A firm that hires out fabrication equipment needs a six-axis collaborative welding arm on a cart. Its customers are small workshops with repeat MIG seams and no robot programmer. A welder rolls the set in, plugs it in and teaches it by guiding the torch by hand, then welds on its table or on work beside it.

Every few weeks it has a new user. It is bumped over sills, sprayed with spatter and left with cables underfoot, so none of the arm's own wiring may hang outside it. The depot's fitter must be able to change a joint's drive with hand tools. People work beside it without a fence (ISO 10218), and a trapped person must be freed even with the mains off.

The maker builds robot arms and welds its own steel frames. Its milling vises open to 150 mm, and its deburring tumbler takes pieces up to 300 mm long.

| Target or limit | Value |
|---|---|
| Yearly volume | 300 |
| Price to the hire firm | at most €65,000 |
| Payload, torch included | 5 kg, centred up to 75 mm off the tool axis |
| Reach from the shoulder | 1.8 m |
| Return to a taught point | within 0.1 mm |
| Welding current | 300 A |
| Arm's protection | IP54 |
| Load on the table, anywhere | 1,000 N |
| Table height | 800 to 1,000 mm |
| Width, rolling straight | at most 850 mm |
| Cart length, without the arm | at most 1,500 mm |
| Mass, ready to weld | at most 400 kg |
| Stability | no tipping with the loaded arm stretched to any side, without outriggers |
| Tool face | ISO 9409-1-50-4-M6 |
| Wire spool | EN ISO 544 S300, 15 kg |
| Gas cylinder | 225 × 1,370 mm, 52 kg |
| Supply | 400 V three-phase |

---

### What the stretched arm demands

The hardest static case is the arm held out level with 5 kg. I estimate 14 kg for the upper arm with its two drives, 4 kg for the forearm and 3 kg for the wrists. About the shoulder that gives 5 × 1.93 + 3 × 1.77 + 4 × 1.385 + 14 × 0.4 = 26 kg m, or 255 N m. This figure sizes the shoulder drive and also decides whether the cart tips.

### Supplies as ballast, drives in the joints

| Choice | Option | At the brief's limits |
|---|---|---|
| Where the arm stands | Pedestal and separate supply trolley | On these wheels it needs 26 / 0.238 = 109 kg; arm and torch weigh about 36, so over 70 kg more must be frame and dead ballast |
| | **One cart with everything aboard** | The supplies are the ballast |
| Motor drives | In the cabinet | Eighteen motor cores through the base joint |
| | **On a board in each joint** | Two 48 V cores and seven signal cores |
| Joint sizes | One large size | Bought drive parts weigh 4.5 kg against 0.7; three in the wrist add 3 × 3.8 × 1.75 × 9.81 = 196 N m, so J2 needs 451 N m from a 280 N m gear |
| | **Three sizes** | J2 stays at 255 N m |

Sideways, the arm's 26 kg m and about 17 kg m from the off-centre cylinder, units and side cover move the centre of mass 43 / 367 = 0.12 m. The nearest wheel contact, with a castor swung inward, is 290 − 52 = 238 mm out. With the arm stretched to the rear more margin is left, about 0.15 m.

### Six axes from one joint design

Each joint is a cartridge: frameless motor, strain wave gear with crossed-roller bearing, brake and hollow shaft. It is built on the bench, then slid into a T-shaped housing. With the flexspline held, a 120:1 gear gives 121:1.

| Axis | Needed, N m | Gear, average | Motor × ratio | Brake × ratio |
|---|---|---|---|---|
| J1, J2 | 255 (J2) | 280 | 3.6 × 121 = 436 | 387 |
| J3 | 97 | 130 | 1.9 × 101 = 192 | 202 |
| J4 to J6 | 12 | 14 | 0.42 × 101 = 42 | 32 |

Motor figures are before losses. J3 carries (5 × 1.041 + 3 × 0.885 + 4 × 0.5) × 9.81. The wrist figure puts the load's centre at the flange face; a deeper tool must be lighter.

A second encoder reads each output directly, to 19 bits. One step at full reach is 2π / 2¹⁹ × 1,824 = 0.02 mm, so gear wind-up does not hide in the motor's reading.

### Links and the seats that hold them

The upper arm is a 116 × 3 tube and the forearm an 86 × 2 tube. At J2's 450 N m peak the upper tube sees 450,000 / 29,300 = 15 MPa. Ends are bonded on 30 mm laps, and a cross pin at each end sets length and twist.

Links join by a spigot, a clocking pin and radial screws under a rubber band. The forearm's root is the exception. J3's 200 N m peak on a wrist's 9 mm seat would press 200,000 / (73 × 9² / 6) = 203 MPa, about the casting's yield. The root's seat is therefore 29 mm deep, which gives 20 MPa, and is filled with retaining compound.

The pins set J3 square to J2. Reaming one hole a quarter turn round makes them parallel with the same pieces. In the square setting no three neighbouring axes meet or run parallel, so the controller must find poses by iteration.

### A cart that carries welding current

The bare worktop is the return path, on 50 mm² cable. The arm therefore stands on 2 mm of phenolic sheet, the supply units on 3 mm and the wire drive on 3 mm of acetal, all screwed through insulating bushes. The cylinder touches rubber, acetal and webbing.

The source is 579 mm tall over its lifting eyes. Between floor plate and worktop beam there are 616 mm, which on castors 190 mm high puts the table at 884. A 160 × 50 channel under the arm and a rib along the far side stiffen the 10 mm top. The weakest place is the 25 mm bar outside the front hand slot: 1,000 × 240 / 4 over 417 mm³ gives 144 MPa, against 235 MPa yield.

Two swivel castors with brakes and two fixed ones are rated 400 kg each. The rear pair carries about 0.73 of the 367 kg. With a front wheel off the ground and the arm stretched sideways, nearly all of that can fall on one rear wheel: 268 kg, already too much for a 250 kg castor. The table's 1,000 N on the corner beyond that wheel adds 102 × 875 / 815 = 110 and makes it 378 kg, so close to 400 that the set must be weighed before the castor is settled. With the arm stretched forward and the 1,000 N on the table's nose, one front wheel can get 143 + 135 = 278 kg.

To keep clear of the shoulder, the cylinder's axis stands 247 mm behind the floor plate. Its shelf is 12 mm thick and 108 mm wide at the neck. Three times the cylinder's weight, for a sill, gives 3 × 510 × 247 / 2,592 = 146 MPa; at 8 mm it would be 328, past the yield.

### Materials and processes at 300 a year

The price rules out milling housings from solid: a large one needs a 150 × 163 × 176 mm block, 11.6 kg. Three housing patterns serve 1,800 joints a year.

| Pieces | Material | Process, and what it asks |
|---|---|---|
| Housings, elbow, base | A356 | Sand cast round one core, milled; 4 mm joint walls; large barrel 149.5 mm for the vise |
| Link ends, motor casings, rear plates, cable tubes, encoder nuts | 6061 | Turned; radial holes in jigs |
| Output flanges | 7075 | Turned, drilled |
| Link tubes | 6061 | Sawn; pins reamed in one jig |
| Rotor shafts | 42CrMo4 | Turned; seal track hardened; seats ground |
| Caps | PC-ABS | Moulded, parting at the slanted rim |
| Gaskets; rings and bands | Silicone foam; silicone and chloroprene | Die cut; moulded |
| Tool flange, torch bracket, key panel | 6061 | Turned, milled, laser cut; anodised |
| Frame and adapter plate | S235 | Laser cut; frame bent and welded; tumbled to 300 mm, longer exposed edges chamfered |
| Drawer, side cover | DC01 | Laser cut; drawer bent |
| Insulating sheets | Phenolic, acetal | Routed, laser cut |
| Drive boards | FR4 | Six layers |

Gears, motors, brakes, encoders, bearings, castors, torch and all supply units are bought.

### Wiring inside, hoses outside

The harness passes through hollow shafts from board to board, with a plug and a gripping grommet at each. Slack coils at the twisting joints take up the turns; J3's leg runs straight along the forearm. The torch's hose pack carries current, gas, water and wire, and stays outside.

A stop drops the arc at once. Within 0.5 s two separate rails open, and either one releases torque and applies the brakes. Three hold-to-run buttons release J1, J2 or J3 from a battery.

### Building it, and changing a drive

The frame is welded and coated. The adapter plate is bolted from below while the bay is empty, then the units and the spool go in. The arm is finished on the bench, dowelled and bolted on, and plugged in underneath. Torch and cylinder follow.

To change a drive, the fitter takes off cap, plugs and board, slides the ring and band aside, takes out the radial screws, undoes the encoder nut, unscrews the output, then the gear, and draws out the cartridge.

### Check against the brief

| Target | Verdict |
|---|---|
| 300 a year | Processes chosen for it; machine hours for 1,800 joints to be worked out, and capacity to be tested |
| Price | Not costed, so parts and hours must be priced before release; served by shared joint sizes, sand castings, laser-cut steel and bought units |
| 5 kg, 75 mm off axis | Not shown yet: on the estimated masses, with the load at the flange face, J2 is at 91 % of its gear's average limit; the arm's parts have to be weighed and the sum redone |
| Reach | Met, 1,824 mm to the last axis |
| 0.1 mm return | To be tested |
| 300 A | Met with 1.2 mm wire, as 1.0 mm would be at its limit; source and torch rated 350 A |
| IP54 | To be tested; cap foam squeezed about 30 %, lips on the bands |
| Spatter | Not shown; PC-ABS caps and chloroprene bands to be tried beside the arc |
| 1,000 N on table | Met for strength, 144 MPa; sag to be tested |
| Table height | Met, 884 mm |
| Width | Met, 741 mm over drawer handle and cylinder shelf |
| Length | Met, 1,442 mm |
| Mass | About 367 kg, added up from the parts; to be weighed |
| Stability | Met at rest, 0.12 m against 0.238; emergency stops to be tested |
| Tool face, spool, cylinder, supply | Met: four M6 on a 50 mm circle; 50 mm hub for the S300; 250 mm shelf under the 225 mm cylinder; source for 400 V three-phase |
| Hand teaching | Missed: joystick and three keys at the torch steer the arm, but it doesn't yield to a push on the handle. How to read that push from the gear wind-up between each joint's two encoders, apart from the gear's own error and friction, has to be worked out and tried with welders; the model doesn't have it |
| No arm wiring outside | Met |
| Drive change by hand tools | Layout allows it; to be tried |
| ISO 10218, freeing a person | Gap at the cylinder met: its axis stands 462 mm behind J1's and 250 aside, and with the upper arm level the shoulder sweeps 285 mm round J1. That leaves √(462² + 250²) − 112.5 − 285 = 128 mm, where ISO 13854 asks 120 for an arm. With the cylinder 120 mm further forward it would be 26, room for a finger but not a hand. The controller keeps the lowered upper arm, the forearm and the wrists, which could still swing against the cylinder, as far away. Contact force missed: at the flange's 1.5 m/s limit, half the moving arm's 21 kg plus the load against a 40 kg chest gives 1.5 × √(11.2 × 25,000) = 794 N, where ISO/TS 15066 allows 280. Near people the limit must drop to 0.5 m/s, or a device that senses them be added. The rest, and freeing a person, to be tested |

I accept these weak spots:
- The 1,200 W supply cannot run every axis at full speed and torque together.
- Brake pedals swing out to 460 mm from the centreline in turns.
- The housings' cap bosses are thick on a thin wall and need chills in the mould.

These stay open:
- There are no hard stops; software limits the turns. ISO 10218 then wants safety-rated limits: the controller's maker must confirm them, or stops be added.
- The hose pack can still snag. It needs a carrier along the arm, which isn't in the model yet.

design.py (build123d, millimetres) builds the pieces and their assembly, and ends with product, the parts list, where each made piece names the folder of its shop programs. Part 1 of 4:

FILE: design.py
"""Six-axis collaborative welding arm (5 kg, 1.8 m) on a four-castor cart."""

import functools
import math
from collections import namedtuple
from types import SimpleNamespace

from build123d import *


# ---------------------------------------------------------------- common sizes
FIT = 0.04  # play of a pilot or spigot, off the shaft
REGISTER = 0.02  # play of the pilots and seats that keep the wave generator central in its gear
BOND, LAP_BOND = 0.1, 0.4  # most play of a bonded seat: turned, and in a drawn tube's raw bore
TIGHT = 0.01  # bearing seats on the shafts, ground to k5
LEAD = 0.5  # lead-in chamfer
EDGE_BREAK = 0.3  # cut edges that a hand meets are chamfered so much, or tumbled
PITCH = {2: 0.4, 2.5: 0.45, 3: 0.5, 4: 0.7, 5: 0.8, 6: 1, 8: 1.25, 10: 1.5}
CLEAR = {2: 2.4, 2.5: 2.9, 3: 3.4, 4: 4.5, 5: 5.5, 6: 6.6, 8: 9, 10: 11}
HEAD = {2: 3.8, 2.5: 4.5, 3: 5.5, 4: 7, 5: 8.5, 6: 10, 8: 13, 10: 16}  # ISO 4762
KEY = {2: 1.5, 2.5: 2, 3: 2.5, 4: 3, 5: 4, 6: 5, 8: 6, 10: 8}
SUNK_HEAD = 2.24  # ISO 10642 head, in diameters
SINK = 0.3  # countersunk heads lie so far under a neck's skin
BAND_GAP, BAND_LIP = 1.2, 0.3  # a band ends so far short of the housing that turns beside it, and its lip is pressed back by so much
STRETCH = 0.021  # bands and grommets are so much smaller than what they grip
RING_STRETCH = 0.01  # the narrow rings lie captive between a shoulder and a band

# ---------------------------------------------------------------- joints
# A joint's z is its axis, from the output toward the cap; its x is the side port; all that lies inside
WALL = 4  # cast wall
CAP_WALL, CROWN_R = 2.5, 1100
POST_WALL, WELL_FLOOR, POST_DRAFT = 1.6, 2, 0.7  # a cap's post round and under its screw's well
GATE_D, GATE_STUB = 4, 0.5  # what is left of the sprue under a cap's crown
BOSS_DEEP = 12  # a boss for the cap's screws reaches so far down the housing's wall
GASKET_T, GASKET_W, CAP_LIFT, CAP_FLOOR = 2, 3.2, 1.5, 10  # the cap stands on its posts, and squeezes the foam gasket by 30 %
BEARING_W, TAIL_W, SEAL_W, WAVE_H, LIP = 7, 4, 4, 1.5, 1
SEAT_CONE = (0.2, 1.4)  # the cone from the front bearing's seat down to the seal's smaller track: its two ends, before the bearing
BORE_EDGE = 0.4  # chamfer at both mouths of a cable tube, over which the cores run
WAVE_FREE = 3  # the wave washer before the front bearing presses it
CLIP_T, CLIP_W, CLIP_DEEP = 0.8, 2.2, 0.5  # the spiral retaining ring behind the rear bearing, and its groove
TUBE_FOOT, TAIL_DEEP = 8, 10  # the cable tube's seat in the output flange; its bearing lies so far down the rotor shaft
NUT_PILOT, NUT_NOSE, NUT_SLOT, ENCODER_T = 4.5, 1.5, 3, 2  # the nut that carries the output encoder ring
PILOT = 1.5  # depth of the short registers
PLATE_T, BRAKE_PLATE, DISC_T, OVER_BRAKE = 8.5, 3, 3, 12
BOARD_T, READER_T, READ_GAP = 1.6, 3, 0.8
PILLAR_ANGLES, PLATE_ANGLES, SET_ANGLES = (60, 180, 300), (0, 120, 240), (90, 210)
LEAD_ANGLE = 22  # where the motor's leads leave the rear plate, within the casing's outline
BRIDGE_X, BRIDGE_Y, BRIDGE_FOOT, BRIDGE_SCREWS = (-22, 16), (29, 40, 44, 51), 18, ((-11, 47), (5, 47))  # the heat bridge under the MOSFETs of J1 and J2
GAP_PAD, GAP_PAD_FITTED = 1, 0.8


def spread(count, half_step=False):
    return [(k + 0.5 * half_step) * 360 / count for k in range(count)]


def joint_size(**sizes):
    """One size of joint, with the levels along its axis worked out. Screws are count, thread and length; the cable tube is stock, bore and the pitch
    of its thread; the clocking pin is diameter, length and the part of it that stands out; O-rings are bore and cord."""
    j = SimpleNamespace(**sizes)
    j.r, j.gap = j.d / 2, j.ring + j.band
    j.neck = j.gap - 1
    j.out = -j.end - 1  # face of the circular spline
    j.flange_z = j.out - j.neck + 1
    j.race = j.out + j.spline_t
    j.brim = j.race + j.race_t
    j.case = j.brim + j.brim_t
    j.ledge = j.case + j.case_t
    j.shaft_z = j.out + LEAD + j.wave_t - PILOT
    j.stack_z = j.floor + 1 + j.coil
    j.case_end = j.stack_z + j.stack + j.coil + 3
    j.plate_top = j.case_end + PLATE_T
    j.back = j.plate_top - BEARING_W  # shoulder of the rear bearing
    j.front_z = j.floor - BEARING_W - WAVE_H - SEAL_W - LIP
    j.brake_top = j.plate_top + j.brake_t
    j.pillar = j.brake_t + OVER_BRAKE
    j.board_z = j.plate_top + j.pillar
    j.ring_top = j.board_z - READER_T - READ_GAP
    j.shaft_end, j.ring_bore = j.ring_top - 3, j.rear[0] - 4  # the shaft's end carries the motor encoder ring
    j.tail_z = j.shaft_end - TAIL_DEEP
    j.slope = math.tan(math.radians(j.slant))
    j.gear_bore = j.gear_d + (0.08 if j.gear_d > 100 else 0)  # a milled seat needs more play than a fine-bored one; it does not centre the motor
    j.out_angles = spread(j.out_screws[0], j.out_screws[0] != j.radial[0])  # between the radial screws
    return j


LARGE = joint_size(
    name="Large", d=149.5, port_d=147, blend=8, end=81, port=87, ring=5, band=10, ring_t=2.8, band_t=3.8, neck_d=143, spigot=130, play=0.12, radial=(16, 5, 16), pin=(5, 12, 5.5),
    seam=54.5, slant=20, crown=89.5, crown_slant=6, cap_edge=9, cap_lean=4.5, cap_r=67.5, cap_angles=(58, -58, 103, -103), cap_m=3, post_d=7.5,
    gear=32, ratio=120, gear_d=142, gear_pcd=132, gear_screws=(12, 5, 45), spline_d=110, spline_pcd=100, out_screws=(16, 5, 30), flex_d=81,
    register=2.5, hold_angles=(15, 165), hold_l=16, spline_ring=(86, 1.5), brim_ring=(114, 1.5),
    spline_t=14, race_t=24, brim_t=4, wave_t=16, wave_pcd=41, wave_screws=(4, 4, 16), case_t=5, ledge_t=13, case_d=112, nose_d=72, floor=-33,
    stator_d=100, stack=25, coil=6, air_d=72, rotor_bore=51, front=(50, 65), rear=(45, 58), tail=(30, 37), track=48, seal_d=58, bore=34, tube=(32, 26, 1), plate_m=3,
    brake_d=78, brake_t=20, brake_pcd=69, brake_screws=(3, 3, 25), pillar_m=3, pillar_r=43, lead=5, lead_r=44.5,
    motor_nm=3.6, watts=900, brake_nm=3.2, brake_watts=10, rated=280, peak=450, speed=120,
    grams=dict(spline=430, inner=800, outer=1000, flex=260, wave=450, stator=520, coils=260, rotor=240, brake=460, disc=26, motor_ring=42, out_ring=10))
MEDIUM = joint_size(
    name="Medium", d=118, port_d=115, blend=6, end=62, port=72, ring=3, band=10, ring_t=2.3, band_t=3.1, neck_d=112, spigot=100, play=FIT, radial=(16, 4, 16), pin=(4, 10, 5.5),
    seam=42, slant=20, crown=76, crown_slant=3, cap_edge=8, cap_lean=2.5, cap_r=52, cap_angles=(47, -47, 107, -107), cap_m=3, post_d=7,
    gear=25, ratio=100, gear_d=110, gear_pcd=102, gear_screws=(12, 4, 35), spline_d=85, spline_pcd=77, out_screws=(16, 4, 25), flex_d=63.5,
    register=1.6, hold_angles=(15, 165), hold_l=12, spline_ring=(67, 1), brim_ring=(90, 1),
    spline_t=10, race_t=21, brim_t=3, wave_t=12, wave_pcd=32, wave_screws=(4, 3, 12), case_t=4, ledge_t=10, case_d=92, nose_d=58, floor=-23,
    stator_d=80, stack=20, coil=5, air_d=57, rotor_bore=41, front=(40, 52), rear=(35, 47), tail=(20, 27), track=38, seal_d=47, bore=25, tube=(22, 16, 1), plate_m=3,
    brake_d=68, brake_t=15, brake_pcd=61, brake_screws=(3, 3, 20), pillar_m=3, pillar_r=43, lead=4, lead_r=36.3,
    motor_nm=1.9, watts=500, brake_nm=2, brake_watts=10, rated=130, peak=200, speed=150,
    grams=dict(spline=180, inner=370, outer=440, flex=110, wave=210, stator=270, coils=140, rotor=130, brake=270, disc=22, motor_ring=32, out_ring=7))
SMALL = joint_size(  # its gear is light enough to hang on the wave generator until it is screwed in
    name="Small", d=85, port_d=83, blend=4, end=49, port=49, ring=3, band=8, ring_t=1.8, band_t=2.2, neck_d=81, spigot=73, play=FIT, radial=(12, 3, 10), pin=(3, 8, 3.5),
    seam=27, slant=24, crown=73.5, crown_slant=0, cap_edge=7.5, cap_lean=2, cap_r=36, cap_angles=(60, -60, 180), cap_m=2.5, post_d=6,
    gear=14, ratio=100, gear_d=70, gear_pcd=64, gear_screws=(8, 3, 25), spline_d=50, spline_pcd=44, out_screws=(8, 3, 16), flex_d=35.6,
    register=1, hold_angles=(), spline_ring=(38, 0.6), brim_ring=(54, 0.6),
    spline_t=6, race_t=15, brim_t=2.5, wave_t=8, wave_pcd=19.5, wave_screws=(4, 2.5, 8), case_t=2.5, ledge_t=7, case_d=58, nose_d=0, floor=-14,
    stator_d=50, stack=14, coil=4, air_d=38, rotor_bore=27, front=(25, 37), rear=(25, 37), tail=(12, 18), track=24, seal_d=32, bore=15, tube=(14, 10, 0.5), plate_m=2,
    brake_d=45, brake_t=13, brake_pcd=41, brake_screws=(3, 2, 16), pillar_m=2.5, pillar_r=26, lead=2, lead_r=23.7,
    motor_nm=0.42, watts=130, brake_nm=0.32, brake_watts=6, rated=14, peak=36, speed=180,
    grams=dict(spline=45, inner=115, outer=160, flex=45, wave=45, stator=66, coils=27, rotor=68, brake=78, disc=10, motor_ring=22, out_ring=4))

# Drive boards: outside; the holes in which grommets grip the harness, at the middle and by the rim (its x, diameter); how high the leads loop over the board; the sockets
Socket = namedtuple("Socket", "x y high mouth", defaults=(None,))  # its middle, the height of its lead; "mouth": the way that a lying one faces, in degrees
BOARDS = {
    "Large": SimpleNamespace(d=120, hole=20, keyhole=(50, 14), loop=26, motor=Socket(-3, 47, 13), brake=Socket(38, 26, 6),
                             tube=Socket(-24, -36, 4.2, 90), tube_bus=Socket(-41, -17, 8), port=Socket(14, -21, 4.2, 0), port_bus=Socket(29, 6, 8)),
    "Medium": SimpleNamespace(d=106, hole=14, keyhole=(43, 14), loop=21, motor=Socket(0, 43.5, 10), brake=Socket(32, 19, 6),
                              tube=Socket(-26, -12, 8), port=Socket(8, -21, 4.2, 0), port_bus=Socket(22, 4, 8)),
    "Small": SimpleNamespace(d=75, hole=10, keyhole=(31, 8), loop=20, motor=Socket(-7, 29.5, 7), brake=Socket(21, 5, 6), tube=Socket(-20, -11, 8), port=Socket(15, -7, 8)),
}
CORE_D, BUS_D, WRIST_D, ARM_LEAD_D = 3.5, 3.5, 4, 10  # a loose 4 mm2 core, the seven loose signal cores, the wrist's ten loose cores, and the controller's lead
TRUNK_GRIP = 7  # the bore of the grommets and of the clip round two loose cores and the signal cores
CLIP_AT, CLIP_BAND, CLIP_HOLE, CLIP_LEG = 33, (10, 1.2), 11.5, 16.5  # the P-clip in the base, off the axis; its band; from its bore to its screw, and to its legs' end
# Service coils beyond the cable tubes: the radius on which the cores bend out of the tube; then each stretch's turns, and the radius and the depth under the tube at which it ends
COILS = {"base": (20, (2.75, 48, 52), (0.75, 36, 56.8), (0.125, CLIP_AT, 56.8)), "socket": (13.5, (0.5, CLIP_AT, -23.3), (0.125, CLIP_AT, -23.3)),
         "Large": (22, (0.375, 53, 12), (2.5, 26, 12)), "Small": (12.8, (0.375, 30.5, 5), (2.5, 14, 5)), "tool": (10, (2.625, 24, 20))}

# ---------------------------------------------------------------- arm
BASE_X, BASE_H, BASE_D, BASE_FLATS, BASE_FOOT_H = 255, 60, 192, 166, 24
BASE_PCD, BASE_SEAT, BASE_PAD_W, BASE_PAD_H = 172, 12, 96, 48  # bolt circle
DOWEL_D, DOWEL_L, DOWEL_Y, DOWEL_SLOT = 8, 20, 87, 2  # one dowel stands in a hole, the other in a slot
BASE_RECESS, BASE_RECESS_H, SOCKET_PLATE_T, SOCKET_PLATE_PCD = 158, 4.5, 2, 150  # the plate that closes the base and carries its socket
BASE_SOCKET, TOOL_SOCKET, BASE_PLUG_L = (25, 20, 20), (20, 10, 8), 98  # push-pull sockets: thread, bore and its depth
UPPER_ARM, FOREARM, ELBOW_OFFSET = 885, 830, 125
ARM_CLOCK = 0  # the upper arm's setting on its foot: 0 puts J3 square to J2, 90 parallel to it
UPPER_D, UPPER_WALL, FORE_D, FORE_WALL = 116, 3, 86, 2
FLARE_H, FLARE_STRAIGHT, LAP, COLLAR = 100, 16, 30, 3
CROSS_PIN = (4, 6)  # one at each end of a tube, flush on the side away from the viewer, sets the twist of the link
TUBE_GAP = 0.5  # each sawn end stands off its fitting's shoulder, so that the pin alone sets the length; the epoxy fills the gap
ROOT_DEEP = 20  # the forearm's spigot goes so much further into the elbow than a wrist's into its port
ELBOW_D, ELBOW_PORT, ELBOW_ROOT_D, ELBOW_FLAT = 116, 79, 100, 10
ELBOW_FACE = ELBOW_OFFSET - MEDIUM.end - MEDIUM.gap
FLANGE_DROP, FLANGE_RING = 103, 7
ISO_PCD, ISO_RECESS, ISO_PIN = 50, 31.5, 6  # ISO 9409-1-50-4-M6
IO_BOX, IO_FLAT, IO_Z = (58, 16, 30), 36, -87  # tool connector: width, depth, height; its seat and level

# ---------------------------------------------------------------- teaching handle and torch (about the flange face)
HANDLE_W, HANDLE_T, HANDLE_SLOPE, HANDLE_KNEE, HANDLE_RUN, HANDLE_DEEP = 56, 34, 53, 44, 162, 35
TORCH_TILT, TORCH_REACH, CLAMP_L, CLAMP_GAP, CLAMP_PITCH = 18, 41, 28, 1, 38
PANEL_T, PANEL_FROM, PANEL_TO, POCKET_W, POCKET_DEEP = 3, 1, 158, 42, 28
STICK_AT, KEYS_AT, PANEL_SCREWS = 33, (98, 119, 137), (6, 153)
SHANK_D, SLEEVE_D, NECK_D, NECK_STRAIGHT, NECK_BEND, NECK_R, NECK_TAIL, NOZZLE_D, NOZZLE_L = 16, 24, 15, 60, 36, 75, 20, 22, 76
TORCH_BODY, SHANK_IN, STAY = (44, 40, 125), 22, (14, 40, 94)
HOSE_D = 20
HOSE_PATH = ((-265, 115), (-293, 255), (-292, 420), (-301, 516), (-333, 613))

# ---------------------------------------------------------------- cart (width
CART_L, CART_W, FLOOR_T, TOP_T, TOP_Z = 940, 700, 8, 10, 884
NOSE_X, NOSE_W, NOSE_FROM = -600, 380, -450
GRID_X, GRID_PITCH, GRID_COUNT, GRID_D = -338, (81, 100), (6, 5), 16
WHEEL_D, WHEEL_W, CASTOR_H, TRAIL, CASTOR_Y, SWIVEL_X, FIXED_X = 150, 40, 190, 52, 290, -405, 410
CASTOR_PLATE, CASTOR_HOLES, PAD, PAD_T = (114, 100, 5), (84, 71), (120, 110), 10
FLOOR_Z = CASTOR_H + PAD_T
DECK_Z, ROOF_Z = FLOOR_Z + FLOOR_T, TOP_Z - TOP_T
BAY_H = ROOF_Z - DECK_Z
BAY_X, BAY_Y, POST_T, FRONT_LEGS, REAR_LEGS = 455, 335, 4, (35, 90), (80, 80)
FRONT_POST_HOLES, REAR_POST_HOLES = ((15, (92, 237, 500, 645)), (26, (48, 654))), ((39, (43, 195, 471, 623)),)  # rows: from the corner; above the deck
TAB, TAB_HOLE, TOP_TABS, LOW_TABS = 32, 20, (-404, 207), (-383, -88, 207)
FRONT_WALL_T, REAR_WALL_T, REAR_WALL_END, COVER_T = 2, 4, -40, 1.5
VENT_Z, VENT_PITCH, VENT_COUNT = 220, (75, 18), (3, 11)  # in the front wall, above the deck
ADAPTER, ADAPTER_T, ADAPTER_CORNER, ADAPTER_BOLTS, CABLE_HOLE = (-180, 155, 340), 20, 45, (192, 290), 40  # front, rear, width
# The cart is the work's side of the welding circuit; arm, units, wire drive and cylinder are insulated from it
BASE_INSULATOR_T, BAY_INSULATOR_T, INSULATOR_T, RUBBER_T, MARGIN = 2, 3, 3, 3, 3  # under adapter plate, units, wire drive and cylinder; how far an insulator stands out
BAY_INSULATOR, BAY_NOTCH = (-392, 396, -285, 318), (-236, -192, -243)  # its edges; those of its notch round the unit bracket
Bush = namedtuple("Bush", "m shank length collar t")  # an insulating bush: its screw, its shank, its collar
BASE_BUSH, FLOOR_BUSH, DRIVE_BUSH, BUSH_PLAY = Bush(10, 14, 11, 22, 3), Bush(8, 11, 10, 18, 3), Bush(8, 11, 6, 18, 3), 0.6
COVER_M, COVER_HOLE = 4, 5.5
DRAWER_X, DRAWER, DRAWER_T, DRAWER_TRAVEL, HANDLE_PITCH = -124, (500, 560, 47), 1.5, 350, 122  # it lies under all the worktop's holes
DRAWER_DRAIN = 20  # from the walls: a hole in each corner, to screw it down for chamfering and to drain the wash before coating
DRAWER_BACK = 22  # its back wall passes under fixture bolts up to 35 long
BEAM_W, BEAM_H, BEAM_T, BEAM_FROM, BEAM_HOLE, RIB_Y, RIB_T = 160, 50, 4, -325, 60, 295, 10  # a channel under the arm and a rib along the far side stiffen the worktop
BEAM_DRAIN, BEAM_DRAIN_Y = 6.6, (-240, 220)  # the beam is screwed down through these to be chamfered, and the wash drains from them before coating
RUNNER, RUNNER_HOLES, RUNNER_BRACKET_T = (12.7, 500, 35), (40, 460), 4
BOTTLE_X, BOTTLE_Y, BOTTLE_D, BOTTLE_H, SHELF_T, SHELF_D = 717, 250, 225, 1370, 12, 250  # the shoulder swings past the cylinder with room for an arm
STRAP_Z, STRAP_W, STRAP_T, CRADLE_W, CRADLE_H, CRADLE_T = 899, 45, 1.5, 180, 62, 6
CRADLE_FOOT, WELD_LAND = 175, 5  # the cradle stands on a foot so long, with room for a 4 mm fillet all round; the foot is welded on the worktop along three sides
STRAP_SLOT, STRAP_SLOT_W = 52, 8  # the strap passes through the cradle, so far each side of its middle
LOCATOR_D, LOCATOR_H, LOCATOR_PITCH, BOTTLE_DISH = 138, 15, 90, (170, 120, 22)  # a plastic disc on the shelf stands in the cylinder's concave base
MAT_D, MAT_BORE, LINER, LINER_T = 240, LOCATOR_D + 1, (100, CRADLE_H - WELD_LAND, 3), 10  # the rubber under the cylinder's foot, and on the cradle (width, height, corner)
BOTTLE_Z, CRADLE_X = DECK_Z + SHELF_T + RUBBER_T, BOTTLE_X - BOTTLE_D / 2 - LINER_T
SPOOL_Y, SPOOL_Z, SPOOL_COVER_D, SPOOL_COVER_CORNER, FEED_Z, MOUNT_PITCH = -180, 425, 328, 35, 718, 70
WIRE_OFFSET, WIRE_SLOT = 110, 11  # the wire guide stands so far to the viewer's side of the spool's axis, over the middle of the winding; the wire's slot in the cover is too narrow for a finger
FEED_Y, DRIVE_MOUNT, DRIVE_PLATE = SPOOL_Y - WIRE_OFFSET, 85, (-40, 132, -60, 84)  # from the wire: the middle of the drive's two screws, and its base plate's edges
UNIT_BRACKET, UNIT_BRACKET_T = (-201, -310), 3
# bought units in the bay: corner, then length, width and height; their widths
CONTROLLER = ((-414, -290), (176, 390, 329))
COOLER = ((-170, -300), (516, 190, 275))
FEEDER = ((90, -95), (330, 130, 345))
SOURCE = ((-216, 45), (620, 280, 534))
# Leads and hoses in the bay
CONTROL_D, HOSE_LINE_D, WELD_D, WIRE_D, GLAND_L, GLAND_IN = 6, 8, 14, 1.2, 25, 8
GROMMET_HOLE, CABLE_TAB, CABLE_TAB_X, CABLE_TAB_Y = 20, 44, (-300, 60), 255
RETURN_AT, WORK_LEAD_AT, WORK_CLAMP_Z = (389, 105), (428, 200), 664
GLANDS = {  # on each unit, from its corner: place, the way out, and the lead's diameter
    "Controller": {"arm": ((40, 390, 240), (0, 1, 0), ARM_LEAD_D), "stop": ((90, 390, 180), (0, 1, 0), CONTROL_D), "bus": ((90, 390, 120), (0, 1, 0), CONTROL_D),
                   "mains": ((114, 390, 60), (0, 1, 0), HOSE_LINE_D)},
    "Welding source": {"stop": ((0, 140, 180), (-1, 0, 0), CONTROL_D), "bus": ((0, 140, 120), (-1, 0, 0), CONTROL_D), "outlet": ((0, 140, 60), (-1, 0, 0), HOSE_LINE_D),
                       "cooler": ((100, 0, 100), (0, -1, 0), CONTROL_D), "feeder": ((200, 0, 160), (0, -1, 0), CONTROL_D),
                       "plus": ((160, 0, 60), (0, -1, 0), WELD_D), "minus": ((605, 0, 380), (0, -1, 0), WELD_D)},
    "Cooler": {"supply": ((54, 190, 100), (0, 1, 0), CONTROL_D), "flow": ((180, 190, 110), (0, 1, 0), HOSE_LINE_D), "back": ((180, 190, 210), (0, 1, 0), HOSE_LINE_D)},
    "Wire feeder": {"control": ((0, 45, 160), (-1, 0, 0), CONTROL_D), "plus": ((0, 50, 60), (-1, 0, 0), WELD_D), "flow": ((0, 55, 110), (-1, 0, 0), HOSE_LINE_D), "back": ((0, 55, 210), (-1, 0, 0), HOSE_LINE_D),
                    "gas": ((330, 95, 80), (1, 0, 0), HOSE_LINE_D), "pack": ((330, 100, 195), (1, 0, 0), HOSE_D)}}


# ================================================================ features
UP = (Align.CENTER, Align.CENTER, Align.MIN)
DOWN = (Align.CENTER, Align.CENTER, Align.MAX)
Bore = namedtuple("Bore", "at along d depth tap tap_depth sink flat ream", defaults=(0, 0, 0, False, False))


def polar(r, angle, z=0):
    return Vector(r * math.cos(math.radians(angle)), r * math.sin(math.radians(angle)), z)


def corners(width, length):
    return [(sx * width / 2, sy * length / 2) for sx in (-1, 1) for sy in (-1, 1)]


def chamfered(points):
    """An outline of (r, z), (r, z, chamfer) or (r, z, "arc", radius to there), with its chamfers cut."""
    out = []
    for before, here, after in zip([points[-1], *points], points, [*points[1:], points[0]]):
        if len(here) != 3:
            out.append(here)
            continue
        for other in (before, after):
            run = math.dist(here[:2], other[:2])
            out.append(tuple(here[i] + (other[i] - here[i]) * here[2] / run for i in (0, 1)))
    return out


def section(points, plane=Plane.XZ):
    """A sketch of a closed outline."""
    with BuildSketch(plane) as sketch:
        with BuildLine():
            outline = chamfered(points)
            for a, b in zip(outline, [*outline[1:], outline[0]]):
                RadiusArc(a[:2], b[:2], b[3]) if len(b) == 4 else Line(a[:2], b)
        make_face()
    return sketch.sketch


def ring(inner, outer, low, high, edge=0):
    """The outline of a ring between two diameters."""
    return [(d / 2, z, edge) if edge else (d / 2, z) for d, z in ((inner, low), (outer, low), (outer, high), (inner, high))]


def turned(*outlines):
    with BuildPart() as piece:
        for outline in outlines:
            revolve(section(outline), Axis.Z)
    return piece.part


def tapped(at, along, m, depth, through=False):
    """A tapped hole; a blind one is drilled three pitches deeper."""
    return Bore(Vector(at), Vector(along), round(m - PITCH[m], 2), depth + 3 * PITCH[m], m, depth + 2.2 * PITCH[m] * through)


def drilled(at, along, d, depth, **more):
    return Bore(Vector(at), Vector(along), d, depth, **more)


@functools.cache
def bore_body(d, depth, tap, tap_depth, sink, flat):
    mouth = max(d, tap) / 2
    outline = [(0, -1), (sink / 2, -1), (sink / 2, 0), (mouth, sink / 2 - mouth)] if sink else [(0, -1), (mouth, -1)]
    outline += [(mouth, tap_depth), (d / 2, tap_depth)] if tap else []
    return turned(outline + [(d / 2, depth), (0, depth + (0 if flat else 0.3 * d))])


def drill(bores):
    """Cuts the holes in the part that is being built."""
    add([Plane(b.at, z_dir=b.along) * bore_body(*b[2:8]) for b in bores], mode=Mode.SUBTRACT)


def moved(bores, place):
    return [b._replace(at=point(place, b.at), along=way(place, b.along)) for b in bores]


def point(place, *xyz):
    return (place * Location(Vector(*xyz))).position


def way(place, *xyz):
    return point(place, *xyz) - place.position


def frame(origin, x_dir, z_dir):
    return Plane(origin, x_dir, z_dir).location


def block(x0, x1, y0, y1, z0, z1, mode=Mode.ADD):
    """A box between its faces, in the part that is being built."""
    with Locations(((x0 + x1) / 2, (y0 + y1) / 2, (z0 + z1) / 2)):
        Box(abs(x1 - x0), abs(y1 - y0), abs(z1 - z0), mode=mode)


def rod(start, end, d, mode=Mode.ADD):
    start, end = Vector(start), Vector(end)
    with Locations(Plane(start, z_dir=end - start)):
        Cylinder(d / 2, (end - start).length, align=UP, mode=mode)


def strip(points, t, radii, plane=Plane.XY):
    """The section of a bent sheet along its middle line; radii are the inside ones."""
    with BuildSketch(plane) as sketch:
        with BuildLine():
            FilletPolyline(*points, radius=[r + t / 2 for r in radii] if isinstance(radii, list) else radii + t / 2)
            offset(amount=t / 2, side=Side.BOTH)
        make_face()
        for end, near in ((points[0], points[1]), (points[-1], points[-2])):  # square ends
            with Locations(Location(end, math.degrees(math.atan2(end[1] - near[1], end[0] - near[0])))):
                Rectangle(t, t * 1.2, align=(Align.MIN, Align.CENTER), mode=Mode.SUBTRACT)
    return sketch.sketch


# ================================================================ standard parts
@functools.cache
def make_screw(standard, m, length):
    """ISO 4762 cap, ISO 7380 button, ISO 10642 countersunk or ISO 4026 set screw."""
    shank = [(0, -length), (m / 2, -length, 0.6 * PITCH[m])]
    head, top, key = {
        "ISO4762": ([(m / 2, 0), (HEAD[m] / 2, 0), (HEAD[m] / 2, m, m / 10)], m, KEY[m]),
        "ISO7380": ([(m / 2, 0), (0.95 * m, 0), (0.95 * m, 0.1 * m), (0.75 * m, 0.38 * m), (0.42 * m, 0.55 * m)], 0.55 * m, 0.6 * m),
        "ISO4026": ([(m / 2, 0)], 0, m / 2),
        "ISO10642": ([(m / 2, (m - SUNK_HEAD * m) / 2), (SUNK_HEAD * m / 2, 0)], 0, 0.6 * m)}[standard]
    with BuildPart() as screw:
        revolve(section(shank + head + [(0, top)]), Axis.Z)
        with BuildSketch(Plane.XY.offset(top)):
            RegularPolygon(key / 2, 6, major_radius=False)
        extrude(amount=-0.42 * m, mode=Mode.SUBTRACT)
    return screw.part


def make_grommet(hole, panel, bore):
    """Membrane grommet, pierced to grip its lead."""
    r, lip = hole / 2, hole / 2 + hole / 16
    return turned([(bore / 2, -2), (lip, -2, 1), (lip, 0), (r, 0), (r, panel), (lip, panel), (lip, panel + 2, 1), (bore / 2, panel + 2)])


def make_lug(m, t, lead):
    """Crimp lug: its palm lies on z = 0, its barrel points to -y."""
    r = lead / 2 + t / 2 + 0.5
    with BuildPart() as lug:
        with BuildSketch():
            Circle(m + 1)
            Rectangle(2 * m + 2, 2 * m + 2, align=(Align.CENTER, Align.MAX))
            Circle(m / 2 + 0.2, mode=Mode.SUBTRACT)
        extrude(amount=t)
        rod((0, -2 * m, r + 0.5), (0, -2 * m - 2.5 * lead, r + 0.5), 2 * r)
        rod((0, -2 * m - 3, r + 0.5), (0, -2 * m - 2.5 * lead, r + 0.5), lead, Mode.SUBTRACT)
    return lug.part


def make_dowel(d, length):
    return turned([(0, 0), (d / 2, 0, d / 10), (d / 2, length, d / 10), (0, length)])


def make_pillar(m, length):
    """Brass hexagon standoff with a 6 mm stud."""
    with BuildPart() as pillar:
        with BuildSketch():
            RegularPolygon((m + 2.5) / 2, 6, major_radius=False, rotation=30)
        extrude(amount=length)
        Cylinder(m / 2, 6, align=DOWN)
        with Locations((0, 0, length)):
            Hole(m / 2, 7)
    return pillar.part


def make_washer(bore, outside, t):
    return turned(ring(bore, outside, 0, t))


def make_o_ring(bore, cord):
    with BuildPart() as seal:
        Torus((bore + cord) / 2, cord / 2)
    return seal.part


def o_ring_groove(bore, cord, z, into):
    """A face groove that squeezes the ring by a quarter."""
    return section(ring(bore - 0.4 * cord, bore + 2.4 * cord, z, z + into * 0.75 * cord))


def ball_track(bore, outside, width, play=0):
    """The inner ring's outside with its groove, upward; the row of balls is drawn as a rib of the outer ring."""
    r, groove = bore / 2 + 0.16 * (outside - bore) + play, 0.05 * (outside - bore)
    return [(r, width / 2 - groove), (r - groove, width / 2), (r, width / 2 + groove)]


def make_inner_ring(bore, outside, width=BEARING_W):
    """Deep groove ball bearing of the 67 or 68 series: the inner ring."""
    track = ball_track(bore, outside, width)
    return turned([(bore / 2, 0, 0.3), (track[0][0], 0, 0.3), *track, (track[0][0], width, 0.3), (bore / 2, width, 0.3)])


def make_outer_ring(bore, outside, width=BEARING_W):
    """The outer ring, with the shields or seals between the rings."""
    track, land = ball_track(bore, outside, width, 0.05), outside / 2 - 0.16 * (outside - bore)
    return turned([(track[0][0], 0.4), (land, 0.4), (land, 0), (outside / 2, 0, 0.3), (outside / 2, width, 0.3), (land, width), (land, width - 0.4), (track[0][0], width - 0.4), *track[::-1]])


# ================================================================ joint housings and caps
def port_frame(distance):
    """A side port: its z points out along the housing's x."""
    return frame((distance, 0, 0), (0, 0, 1), (1, 0, 0))


def neck_cuts(j, more=8, deep=0):
    """What is machined off a port: round the neck, and the spigot's seat inside it, which may go "deep" beyond the neck."""
    out = j.r + more
    return [[(j.neck_d / 2, 0), (out, 0), (out, j.neck + more), (0, j.neck + more), (0, 1 - deep), (j.spigot / 2, 1 - deep), (j.spigot / 2, j.neck, LEAD), (j.neck_d / 2, j.neck)]]


def radial_places(j):
    """The countersunk screws round a neck, by their heads."""
    return [frame(polar(j.neck_d / 2 - SINK, a, j.neck / 2), (0, 0, 1), polar(1, a)) for a in spread(j.radial[0], True)]


def neck_holes(j):
    count, m, _ = j.radial
    return [drilled(polar(j.neck_d / 2, a, j.neck / 2), polar(-1, a), CLEAR[m], (j.neck_d - j.spigot) / 2 + 1, sink=round(SUNK_HEAD * m + 2 * SINK, 2)) for a in spread(count, True)]


def pin_slot(j):
    """The slot in a neck for the spigot's clocking pin: its width, and the level of its floor."""
    return j.pin[0] + FIT, (j.neck - j.pin[0] - 1) / 2


def cut_pin_slot(j, neck):
    width, floor = pin_slot(j)
    with Locations(neck):
        with Locations((j.spigot / 2 - 1, 0, floor)):
            Box((j.neck_d - j.spigot) / 2 + 2, width, j.neck, align=(Align.MIN, Align.CENTER, Align.MIN), mode=Mode.SUBTRACT)


def spigot_holes(j, wall=None):
    """The threads for a neck's screws in the spigot that it holds, and the hole for its clocking pin: blind, or through a wall."""
    (count, m, length), (pin, pin_l, proud), r = j.radial, j.pin, (j.spigot - j.play) / 2
    reach = length + SINK - (j.neck_d - j.spigot) / 2
    return ([tapped(polar(r, a, j.neck / 2), polar(-1, a), m, wall or round(reach + 1.5 * PITCH[m], 1), bool(wall)) for a in spread(count, True)]
            + [drilled((r, 0, j.neck / 2), (-1, 0, 0), pin - 0.01, wall + 1 if wall else pin_l - proud + 1, ream=True)])


def seam_plane(j, lift=0):
    return Plane((0, 0, j.seam + lift), (1, 0, j.slope), (-j.slope, 0, 1))


def post_level(j, angle):
    """Where a cap's post meets the housing's boss."""
    return round(j.seam + j.slope * (polar(j.cap_r, angle).X - j.post_d / 2 - 1) - 0.5)


@functools.cache
def housing_skin(name):
    """Barrel and side port with the blend between them, longer than the piece at all three ends."""
    j = SIZES[name]
    with BuildPart() as skin:
        Cylinder(j.r, 2 * j.end + 60, rotation=(0, 0, 180))
        with Locations(port_frame(0)):
            Cylinder(j.port_d / 2, j.port + j.neck + 20, align=UP)
        fillet([e for e in skin.edges() if e.geom_type not in (GeomType.LINE, GeomType.CIRCLE)], j.blend)
    return skin.part


def housing_room(j, stock=0):
    """The cored inside: gear seat, ledge, motor room and port, less the bosses for the cap's screws."""
    inner, hole, back, far = j.r - WALL, j.case_d / 2 + 0.5 - stock, j.ledge + j.ledge_t, j.end + 40
    seat, mouth, port_r = j.gear_bore / 2 - stock, j.spigot / 2 - 3, j.port_d / 2 - WALL - 1
    with BuildPart() as port:
        revolve(section([(0, 0), (port_r, 0), (port_r, j.port - 5 - port_r + mouth), (mouth, j.port - 5), (mouth, j.port + j.neck + 30), (0, j.port + j.neck + 30)], Plane.ZX), Axis.X)
        revolve(section([(0, -far), (j.r - 0.5, -far), (j.r - 0.5, back, 2), (0, back)]), Axis.Z, mode=Mode.SUBTRACT)
        block(-1, j.r / 3, -j.r, j.r, -far, far, Mode.SUBTRACT)
    with BuildPart() as room:
        revolve(section([(0, -far), (seat, -far), (seat, j.ledge - stock), (hole, j.ledge - stock), (hole, back + 0.5), (inner, back + 0.5, 2), (inner, far), (0, far)]), Axis.Z)
        add(max(port.solids(), key=lambda s: s.volume))
        for angle in j.cap_angles:
            with BuildSketch(Plane.XY.offset(post_level(j, angle) - BOSS_DEEP)):
                with Locations(Location(polar(j.cap_r + 4, angle), angle)):
                    SlotCenterToCenter(8, j.post_d + 4)
            extrude(amount=2 * BOSS_DEEP, mode=Mode.SUBTRACT)
    return room.part


def gear_holes(j):
    """The threads for the gear's screws; the heads of the cartridge's two holding screws enter the ledge one way round only."""
    count, m, _ = j.gear_screws
    return ([tapped(polar(j.gear_pcd / 2, a, j.ledge), (0, 0, 1), m, j.ledge_t + 0.5, True) for a in spread(count)]
            + [drilled(polar(j.gear_pcd / 2, a, j.ledge), (0, 0, 1), HEAD[3] + 0.5, 4) for a in j.hold_angles])


def boss_holes(j):
    return [tapped(polar(j.cap_r, a, post_level(j, a)), (0, 0, -1), j.cap_m, 7.5) for a in j.cap_angles]


def make_housing(j):
    """T-shaped casting: the cartridge goes in from below, the next link's spigot into the port."""
    with BuildPart() as housing:
        add(housing_skin(j.name))
        add(housing_room(j), mode=Mode.SUBTRACT)
        split(bisect_by=Plane.XY.offset(-j.end), keep=Keep.TOP)
        split(bisect_by=seam_plane(j), keep=Keep.BOTTOM)
        add(port_frame(j.port) * turned(*neck_cuts(j, 30)), mode=Mode.SUBTRACT)
        with Locations((0, 0, -j.end)):
            Cone(j.gear_bore / 2 + LEAD, j.gear_bore / 2 - LEAD, 2 * LEAD, align=UP, mode=Mode.SUBTRACT)
        with Locations(*[polar(j.cap_r, a, post_level(j, a)) for a in j.cap_angles]):
            Cylinder(j.post_d / 2 + 0.5, 20, align=UP, mode=Mode.SUBTRACT)  # spot faces
        cut_pin_slot(j, port_frame(j.port))
        drill(gear_holes(j) + boss_holes(j) + moved(neck_holes(j), port_frame(j.port)))
    return housing.part


def cap_body(j, wall=0):
    """The cap's outside, or the room under it: a leaning wall from the slanted rim up to a crowned top."""
    r, tilt, top = j.r - wall, math.radians(j.crown_slant), j.crown + 12
    inset = 0.5 + (top - j.seam - j.slope * j.r) * math.tan(math.radians(1.5))
    with BuildPart() as body:
        with BuildSketch(seam_plane(j, CAP_LIFT)):
            Ellipse(r / math.cos(math.radians(j.slant)), r)
        with BuildSketch(Plane.XY.offset(top)):
            with Locations(((j.cap_lean - inset) / 2, 0)):
                Circle(r - (j.cap_lean + inset) / 2)
        loft()
        with Locations(Location((CROWN_R * math.sin(tilt), 0, j.crown - CROWN_R * math.cos(tilt)), (90, 0, 0))):
            Sphere(CROWN_R - wall, rotation=(0, 0, 90), mode=Mode.INTERSECT)
        fillet(body.faces().filter_by(GeomType.SPHERE).edges(), j.cap_edge - wall)
    return body.part


def well_r(j):
    return HEAD[j.cap_m] / 2 + 0.2


def cap_posts(j):
    """The posts for the screws; above the rim they thicken and run square into the wall."""
    with BuildPart() as posts:
        for angle in j.cap_angles:
            with Locations(Location(polar(j.cap_r, angle, post_level(j, angle)), (0, 0, angle))):
                Cone(j.post_d / 2, j.post_d / 2 + 0.6, j.crown - post_level(j, angle) + 8, align=UP)
            with BuildSketch(Plane.XY.offset(post_level(j, angle) + CAP_FLOOR - WELL_FLOOR)):
                with Locations(Location(polar(j.r, angle), angle)):
                    SlotCenterToCenter(2 * (j.r - j.cap_r), 2 * (well_r(j) + POST_WALL))
            extrude(amount=j.crown - post_level(j, angle), taper=-POST_DRAFT)
        add(cap_body(j, CAP_WALL / 2).fuse(Solid.make_cylinder(j.r - CAP_WALL - 0.1, j.seam + 40 + j.slope * j.r, Plane.XY.offset(-36)).split(seam_plane(j, CAP_LIFT + 0.5), Keep.BOTTOM)), mode=Mode.INTERSECT)
    return posts.part


def cap_wells(j):
    """The wells in which the screws sit; they end above the posts' slim feet, which the screws only press."""
    well, floor = well_r(j), CAP_FLOOR
    return [Location(polar(j.cap_r, a, post_level(j, a)), (0, 0, a + 180)) * turned([(0, 0), (CLEAR[j.cap_m] / 2, 0), (CLEAR[j.cap_m] / 2 + 0.1, floor), (well, floor), (well + 0.9, 100), (0, 100)]) for a in j.cap_angles]


def crown_underside(j):
    """Its level on the joint's axis."""
    tilt = math.radians(j.crown_slant)
    return j.crown - CROWN_R * math.cos(tilt) + math.sqrt((CROWN_R - CAP_WALL) ** 2 - (CROWN_R * math.sin(tilt)) ** 2)


def make_cap(j):
    with BuildPart() as cap:
        add(cap_body(j))
        add(cap_body(j, CAP_WALL), mode=Mode.SUBTRACT)
        add(cap_posts(j))
        with Locations((0, 0, crown_underside(j))):
            Cylinder(GATE_D / 2, 2 * GATE_STUB)
        add(cap_wells(j), mode=Mode.SUBTRACT)
    return cap.part


def gasket_outlines(j):
    return [(r / math.cos(math.radians(j.slant)), r) for r in (j.r, j.r - GASKET_W)]


def make_gasket(j):
    outer, inner = gasket_outlines(j)
    with BuildPart() as gasket:
        with BuildSketch():
            Ellipse(*outer)
            Ellipse(*inner, mode=Mode.SUBTRACT)
        extrude(amount=GASKET_T)
    return gasket.part


def band_outline(j):
    """At its free size; it is stretched over a neck and its screws, and its lip rubs on the next housing's face. The lip"""
    r, t, end = round(j.neck_d * (1 - STRETCH), 1) / 2, j.band_t, j.band - BAND_GAP
    tip = r + t / 2
    return [(r, 0), (r + t, 0), (r + t, end), (tip + 0.3, end), (tip + 0.2, j.band + BAND_LIP), (tip - 0.2, j.band + BAND_LIP), (tip - 0.7, end), (r, end)]


def make_band(j):
    return turned(band_outline(j))


def ring_outline(j, width):
    inside = round(j.neck_d * (1 - RING_STRETCH), 1)
    return ring(inside, inside + 2 * j.ring_t, 0, width)


def make_ring(j, width):
    return turned(ring_outline(j, width))


# ================================================================ the cartridge's turned pieces
def casing_outline(j):
    """Its spigot centres it in the flexspline's brim; the front bearing floats in it on the wave washer."""
    nose = [(j.nose_d / 2, j.front_z, LEAD), (j.nose_d / 2, j.case - j.register)] if j.nose_d else []
    seat, race, flange, spigot = (j.stator_d + BOND / 2) / 2, (j.front[1] + REGISTER) / 2, (j.gear_d - 0.3) / 2, (j.spline_d - REGISTER) / 2
    step, mouth = j.floor - BEARING_W - WAVE_H, j.track / 2 + 1
    return [(mouth, j.front_z), *nose, (spigot, j.case - j.register, 0.3), (spigot, j.case), (flange, j.case, LEAD), (flange, j.ledge, LEAD), (j.case_d / 2, j.ledge), (j.case_d / 2, j.case_end, 0.3),
            (seat, j.case_end, LEAD), (seat, j.stack_z), (seat - 1, j.stack_z), (seat - 1, j.floor), (race, j.floor, LEAD), (race, step),
            (j.seal_d / 2, step, 0.3), (j.seal_d / 2, j.front_z + LIP), (mouth, j.front_z + LIP)]


def plate_r(j):
    return (j.case_d + j.stator_d) / 4


def lead_hole(j):
    return drilled(polar(j.lead_r, LEAD_ANGLE, j.plate_top), (0, 0, -1), j.lead + 1.5, PLATE_T + PILOT + 0.5)


def brim_holes(j, z, depth):
    """For the gear's screws and the two that hold the cartridge together."""
    count, m, _ = j.gear_screws
    return [drilled(polar(j.gear_pcd / 2, a, z), (0, 0, 1), CLEAR[size], depth + 0.5, flat=True) for angles, size in ((spread(count), m), (j.hold_angles, 3)) for a in angles]


def casing_holes(j):
    return brim_holes(j, j.case, j.case_t) + [tapped(polar(plate_r(j), a, j.case_end), (0, 0, -1), j.plate_m, 3 * j.plate_m) for a in PLATE_ANGLES]


def make_motor_casing(j):
    with BuildPart() as casing:
        revolve(section(casing_outline(j)), Axis.Z)
        drill(casing_holes(j))
    return casing.part


def rear_plate_outline(j):
    """The rear bearing's outer ring lies between its shoulder and the brake, and takes the gear's thrust both ways."""
    low, pilot, seat = j.case_end - PILOT, (j.stator_d + BOND / 2 - REGISTER) / 2, (j.rear[1] + REGISTER) / 2
    return [(seat - 2, low), (pilot, low, LEAD), (pilot, j.case_end), (j.case_d / 2, j.case_end, 0.3), (j.case_d / 2, j.plate_top, 0.3), (seat, j.plate_top, 0.3), (seat, j.back), (seat - 2, j.back)]


def rear_plate_holes(j):
    down = (0, 0, -1)
    return ([drilled(polar(plate_r(j), a, j.plate_top), down, CLEAR[j.plate_m], PLATE_T + PILOT + 0.5) for a in PLATE_ANGLES]
            + [tapped(polar(j.brake_pcd / 2, a + 30, j.plate_top), down, j.brake_screws[1], PLATE_T + PILOT, True) for a in PLATE_ANGLES]
            + [tapped(polar(j.pillar_r, a, j.plate_top), down, j.pillar_m, PLATE_T + PILOT, True) for a in PILLAR_ANGLES]
            + [tapped((x, y, j.plate_top), down, 3, PLATE_T + PILOT, True) for x, y in BRIDGE_SCREWS if j is LARGE] + [lead_hole(j)])


def make_rear_plate(j):
    with BuildPart() as plate:
        revolve(section(rear_plate_outline(j)), Axis.Z)
        drill(rear_plate_holes(j))
    return plate.part


def brake_seat(j):
    """The hexagon under the brake's disc, across its turned corners and across its flats."""
    return j.rear[0] - 0.5, j.rear[0] - 3


def hexagon_foot(j):
    return j.plate_top + BRAKE_PLATE - 0.6


def clip_groove(j):
    """Diameter and levels."""
    return j.rear[0] - 2 * CLIP_DEEP, j.plate_top, j.plate_top + CLIP_T + 0.1


def shaft_nose(j, stock=0):
    """The seal's track, which is also the wave generator's pilot, and the front bearing's seat; the bearing slips over the track without touching it."""
    track, seat, (high, low) = (j.track - TIGHT) / 2 + stock, (j.front[0] + TIGHT) / 2 + stock, (j.floor - BEARING_W - back for back in SEAT_CONE)
    return [(track, j.shaft_z, LEAD), (track, low), (seat, high), (seat, j.floor)]

def shaft_outline(j, stock=0):
    """The stock is left on the seal's track, the two journals and the encoder ring's seat for grinding."""
    rear, rotor = (j.rear[0] + TIGHT) / 2 + stock, (j.rotor_bore - FIT) / 2
    brake, end, collar, recess, foot = brake_seat(j)[0], (j.ring_bore - FIT) / 2 + stock, j.front[0] / 2 + 2, (j.tail[1] + REGISTER) / 2, hexagon_foot(j)
    return [(j.bore / 2, j.shaft_z, 0.3), *shaft_nose(j, stock), (collar, j.floor), (collar, j.stack_z - 2), (rotor, j.stack_z - 2), (rotor, j.back, 0.3),
            (rear, j.back), (rear, foot - 0.5), (brake / 2, foot - 0.1), (brake / 2, j.brake_top + 1, 0.3), (end, j.brake_top + 1),
            (end, j.shaft_end, 0.3), (recess, j.shaft_end, 0.3), (recess, j.tail_z - 0.6), (j.bore / 2, j.tail_z - 0.6)]


def shaft_holes(j):
    count, m, _ = j.wave_screws
    return [tapped(polar(j.wave_pcd / 2, a, j.shaft_z), (0, 0, 1), m, 2.2 * m) for a in spread(count)]


def make_rotor_shaft(j):
    groove, low, high = clip_groove(j)
    with BuildPart() as shaft:
        revolve(section(shaft_outline(j)), Axis.Z)
        revolve(section(ring(groove, j.d, low, high)), Axis.Z, mode=Mode.SUBTRACT)
        with BuildSketch(Plane.XY.offset(hexagon_foot(j))) as flats:
            Circle(j.r)
            RegularPolygon(brake_seat(j)[1] / 2, 6, major_radius=False, mode=Mode.SUBTRACT)
        extrude(flats.sketch, j.brake_t, mode=Mode.SUBTRACT)
        drill(shaft_holes(j))
    return shaft.part


def flange_outline(j):
    spigot, tube, rim, dish = (j.spigot - j.play) / 2, (j.tail[0] + TIGHT) / 2, j.spline_d / 2 + 3, j.spline_pcd / 2 - j.out_screws[1] - 3
    return [(tube, j.out - TUBE_FOOT, LEAD), (dish - 2, j.out - TUBE_FOOT), (dish, j.flange_z), (spigot, j.flange_z, LEAD), (spigot, j.out, 0.3), (rim, j.out), (rim, j.out + 2, 0.3),
            ((j.spline_d + FIT) / 2, j.out + 2, LEAD), ((j.spline_d + FIT) / 2, j.out), (tube, j.out, 0.3)]


def flange_holes(j):
    m, spots = j.out_screws[1], [polar(j.spline_pcd / 2, a, j.flange_z) for a in j.out_angles]
    return [drilled(p, (0, 0, 1), CLEAR[m], j.neck - 0.5) for p in spots] + [drilled(p, (0, 0, 1), HEAD[m] + 0.5, m + 0.5, flat=True) for p in spots]


def output_port(j):
    """Where the next link's port stands, in the joint's frame."""
    return Pos(0, 0, -j.end - j.gap)


def make_output_flange(j):
    with BuildPart() as flange:
        revolve(section(flange_outline(j)), Axis.Z)
        drill(flange_holes(j) + moved(spigot_holes(j), output_port(j)))
    return flange.part


def tube_levels(j):
    """The cable tube's ends, and its shoulders for the output flange and the tail bearing."""
    return j.out - TUBE_FOOT, j.out, j.tail_z, j.ring_top


def make_cable_tube(j):
    (low, foot, tail, top), seat, stock, bore = tube_levels(j), (j.tail[0] - REGISTER) / 2, j.tube[0] / 2, j.tube[1] / 2
    return turned([(bore, low, BORE_EDGE), (seat, low, 0.3), (seat, foot), (stock, foot), (stock, tail), (seat, tail), (seat, top, 0.3), (bore, top, BORE_EDGE)])


def nut_levels(j):
    """The encoder nut's foot on the tail bearing, where its thread starts, and its top."""
    return j.tail_z + TAIL_W, j.tail_z + TAIL_W + NUT_PILOT, j.ring_top + NUT_NOSE


def nut_outline(j, core=0):
    """A plain pilot centres it on the tube; "core" is what the tap takes out."""
    (foot, start, top), bore, body, shoulder = nut_levels(j), j.tail[0] / 2, j.tail[1] / 2 - 0.5, j.ring_top - ENCODER_T
    seat, inside = bore + 1.5 - REGISTER / 2, [(bore - core / 2, top), (bore - core / 2, start), (bore, start)] if core else [(bore, top)]
    return [(bore, foot, 0.2), (bore + 1.5, foot), (bore + 1.5, foot + 0.6), (body, foot + 0.6), (body, shoulder, 0.2), (seat, shoulder), (seat, top, 0.2), *inside]


def make_encoder_nut(j):
    """Clamps the tail bearing on the cable tube and carries the output encoder ring; unscrewed, it frees the output flange."""
    with BuildPart() as nut:
        revolve(section(nut_outline(j)), Axis.Z)
        block(-j.r, j.r, -NUT_SLOT / 2, NUT_SLOT / 2, j.ring_top, j.board_z, Mode.SUBTRACT)  # for the key
    return nut.part


def bridge_profile():
    """Across the heat bridge: its foot on the rear plate, and the shelf that reaches over the brake to the board."""
    (shelf, inner, web, outer), top = BRIDGE_Y, LARGE.pillar - GAP_PAD_FITTED
    return [(inner, 0), (outer, 0), (outer, BRIDGE_FOOT), (web, BRIDGE_FOOT), (web, top - 6), (inner, top), (shelf, top), (shelf, top - 5), (inner, LARGE.brake_t + 1)]


def bridge_holes():
    return [drilled((x, y, 0), (0, 0, 1), CLEAR[3], BRIDGE_FOOT + 0.5) for x, y in BRIDGE_SCREWS]


def make_heat_bridge():
    with BuildPart() as bridge:
        extrude(section(bridge_profile(), Plane.YZ.offset(BRIDGE_X[0])), BRIDGE_X[1] - BRIDGE_X[0], dir=(1, 0, 0))
        drill(bridge_holes())
    return bridge.part


def make_gap_pad():
    with BuildPart() as pad:
        block(*BRIDGE_X, *BRIDGE_Y[:2], 0, GAP_PAD)
    return pad.part


def lead_notch(j):
    """Where the motor's and the brake's leads pass the board's rim: radius and width."""
    return (BOARDS[j.name].d - j.lead - 5) / 2, j.lead + 5


def board_outline(j):
    b, (r, width) = BOARDS[j.name], lead_notch(j)
    with BuildSketch() as outline:
        Circle(b.d / 2)
        with Locations(*[polar(j.cap_r, a) for a in j.cap_angles]):
            Circle(j.post_d / 2 + 3, mode=Mode.SUBTRACT)
        with Locations(Location(polar(r + 10, LEAD_ANGLE), LEAD_ANGLE)):
            SlotCenterToCenter(20, width, mode=Mode.SUBTRACT)
        with Locations((b.keyhole[0], 0)):
            Circle(b.keyhole[1] / 2, mode=Mode.SUBTRACT)
            Rectangle(b.d, b.keyhole[1] / 2, align=(Align.MIN, Align.CENTER), mode=Mode.SUBTRACT)
        Circle(b.hole / 2, mode=Mode.SUBTRACT)
    return outline.sketch


def make_drive_board(j):
    with BuildPart() as board:
        extrude(board_outline(j), BOARD_T)
        with Locations(*[polar(j.pillar_r, a, BOARD_T) for a in PILLAR_ANGLES]):
            Hole(j.pillar_m / 2 + 0.1)
    return board.part


# ================================================================ the cartridge's bought parts
def make_circular_spline(j):
    """Hat-type strain wave reducer with its crossed roller bearing, in five parts; the teeth and rollers aren't drawn."""
    with BuildPart() as spline:
        revolve(section(ring(j.flex_d + 0.1, j.spline_d, j.out, j.race, 0.4)), Axis.Z)
        revolve(o_ring_groove(*j.spline_ring, j.out, 1), Axis.Z, mode=Mode.SUBTRACT)
        with PolarLocations(j.spline_pcd / 2, j.out_screws[0], j.out_angles[0]):
            Hole(CLEAR[j.out_screws[1]] / 2, j.d)
    return spline.part


def raceway(j, play):
    r, mid, vee = j.spline_d / 2 + 1 + play, j.race + j.race_t / 2, j.race_t / 8
    return [(r, j.race), (r, mid - vee), (r + vee, mid), (r, mid + vee)]


def make_bearing_inner_ring(j):
    m = j.out_screws[1]
    with BuildPart() as inner:
        revolve(section([(j.flex_d / 2 + 1.2, j.race), *raceway(j, 0), (j.spline_d / 2 + 1, j.brim - 0.5), (j.flex_d / 2 + 1.2, j.brim - 0.5)]), Axis.Z)
        drill([drilled(polar(j.spline_pcd / 2, a, j.race), (0, 0, 1), m, 2.6 * m, flat=True) for a in j.out_angles])
    return inner.part


def make_bearing_outer_ring(j):
    rim = (j.gear_d - FIT) / 2
    with BuildPart() as outer:
        revolve(section([*raceway(j, 0.05), (j.spline_d / 2 + 1.05, j.brim), (rim, j.brim, 0.3), (rim, j.race, 0.3)]), Axis.Z)
        with PolarLocations(j.gear_pcd / 2, j.gear_screws[0]):
            Hole(CLEAR[j.gear_screws[1]] / 2, j.d)
        if j.hold_angles:
            drill([drilled(polar(j.gear_pcd / 2, a, j.brim), (0, 0, -1), 3, 9, flat=True) for a in j.hold_angles])
    return outer.part


def make_flexspline(j):
    """The bore of its brim is the register for the motor casing."""
    r, rim = j.flex_d / 2, (j.gear_d - FIT) / 2
    with BuildPart() as flexspline:
        revolve(section([(r - 0.7, j.out + LEAD), (r, j.out + LEAD), (r, j.brim), (rim, j.brim), (rim, j.case), (j.spline_d / 2, j.case, 0.2), (j.spline_d / 2, j.brim + 0.8), (r - 0.7, j.brim + 0.8)]), Axis.Z)
        revolve(o_ring_groove(*j.brim_ring, j.case, -1), Axis.Z, mode=Mode.SUBTRACT)
        drill(brim_holes(j, j.brim, j.brim_t))
    return flexspline.part


def make_wave_generator(j):
    count, m, _ = j.wave_screws
    low, pilot, recess, rim = j.out + LEAD, j.track / 2, (j.wave_pcd + HEAD[m] + 1) / 2, j.flex_d / 2 - 0.75
    with BuildPart() as generator:
        revolve(section([(j.bore / 2, low + m + 0.3), (recess, low + m + 0.3), (recess, low), (rim, low, LEAD), (rim, low + j.wave_t, LEAD), (pilot, low + j.wave_t, 0.3), (pilot, j.shaft_z), (j.bore / 2, j.shaft_z)]), Axis.Z)
        with PolarLocations(j.wave_pcd / 2, count):
            Hole(CLEAR[m] / 2, j.d)
    return generator.part


def make_stator(j):
    with BuildPart() as stator:
        revolve(section(ring(j.air_d, j.stator_d, j.stack_z, j.stack_z + j.stack, 0.3)), Axis.Z)
        with Locations((0, 0, j.stack_z)):
            with PolarLocations(j.air_d / 2, 12):
                Box(2.4, 1.2, j.stack, align=UP, mode=Mode.SUBTRACT)  # slot mouths
    return stator.part


def make_windings(j):
    inner, outer, top = j.air_d / 2 + 1.3, j.stator_d / 2 - 2, j.stack_z + j.stack
    return turned(*[[(inner, z), (outer, z), (outer, z + side * j.coil, 1), (inner, z + side * j.coil, 1)] for z, side in ((j.stack_z, -1), (top, 1))])


def make_rotor(j):
    with BuildPart() as rotor:
        revolve(section(ring(j.rotor_bore, j.air_d - 1.2, j.stack_z - 2, j.stack_z + j.stack + 2, 0.3)), Axis.Z)
        with Locations((0, 0, j.stack_z - 2)):
            with PolarLocations(j.air_d / 2, 14):
                Box(5, 0.6, j.stack + 4, align=UP, mode=Mode.SUBTRACT)  # between the magnets
    return rotor.part


def make_shaft_seal(j):
    low, r, lip = j.front_z + LIP, j.seal_d / 2, j.track / 2 - TIGHT
    return turned([(lip, low), (lip + 0.8, low), (lip + 1.4, low + 2), (r - 1, low + 2), (r - 1, low), (r, low, 0.3), (r, low + SEAL_W - 0.4), (lip + 0.6, low + SEAL_W - 0.4), (lip, low + 1)])


def make_wave_washer(j):
    """Drawn flat, at its fitted height."""
    return turned(ring(j.front[1] - 4.4, j.front[1] - 0.6, 0, WAVE_H))


def make_retaining_ring(j):
    """Drawn as a closed ring."""
    groove, low, _ = clip_groove(j)
    return turned(ring(groove, groove + 2 * CLIP_W, low, low + CLIP_T))


def make_brake_body(j):
    """Thin spring-applied brake: pressure plate, the room for the disc, armature and coil."""
    hole, low, room, disc = j.rear[0] / 2 + 1, j.plate_top, j.brake_pcd / 2 - j.brake_screws[1], j.plate_top + BRAKE_PLATE
    with BuildPart() as body:
        revolve(section([(hole + 2, low), (j.brake_d / 2, low, 0.3), (j.brake_d / 2, j.brake_top, LEAD), (hole, j.brake_top), (hole, disc + DISC_T + 0.05), (room, disc + DISC_T + 0.05),
                         (room, disc - 0.05), (hole, disc - 0.05), (hole, low + 1.4), (hole + 2, low + 1.4)]), Axis.Z)
        with Locations(*[polar(j.brake_pcd / 2, a + 30) for a in PLATE_ANGLES]):
            Hole(CLEAR[j.brake_screws[1]] / 2, j.d)
    return body.part


def make_brake_disc(j):
    """A steel core, which rides on the shaft's hexagon, between two linings."""
    seat, flats = brake_seat(j)
    with BuildPart() as disc:
        with BuildSketch() as bore:
            Circle(seat / 2 + 0.1)
            RegularPolygon(flats / 2 + 0.03, 6, major_radius=False, mode=Mode.INTERSECT)
        with BuildSketch(Plane.XY.offset(j.plate_top + BRAKE_PLATE)) as lining:
            Circle(j.brake_pcd / 2 - j.brake_screws[1] - 0.6)
            add(bore.sketch, mode=Mode.SUBTRACT)
        extrude(lining.sketch, DISC_T)
    return disc.part


def set_holes(j):
    return [drilled(polar(j.ring_bore / 2 + 4, a, j.brake_top + 3.2), polar(-1, a), 3, 4.2, flat=True) for a in SET_ANGLES]


def make_motor_encoder_ring(j):
    seat, low, under = j.ring_bore / 2, j.brake_top + 1, j.ring_top - ENCODER_T
    with BuildPart() as encoder:
        revolve(section([(seat, low, 0.3), (seat + 4, low), (seat + 4, under), (seat + 6.5, under), (seat + 6.5, j.ring_top), (seat + 2, j.ring_top), (seat + 2, j.shaft_end + 0.1), (seat, j.shaft_end + 0.1)]), Axis.Z)
        drill(set_holes(j))
    return encoder.part


def make_output_encoder_ring(j):
    return turned(ring(j.tail[0] + 3, j.ring_bore + 2, j.ring_top - ENCODER_T, j.ring_top))


def reader_span(j):
    """It reaches over both rings."""
    return -j.tail[0] / 2 - 2.3, -j.ring_bore / 2 - 8


def make_encoder_reader(j):
    with BuildPart() as reader:
        block(*reader_span(j), -6, 6, j.board_z - READER_T, j.board_z)
    return reader.part
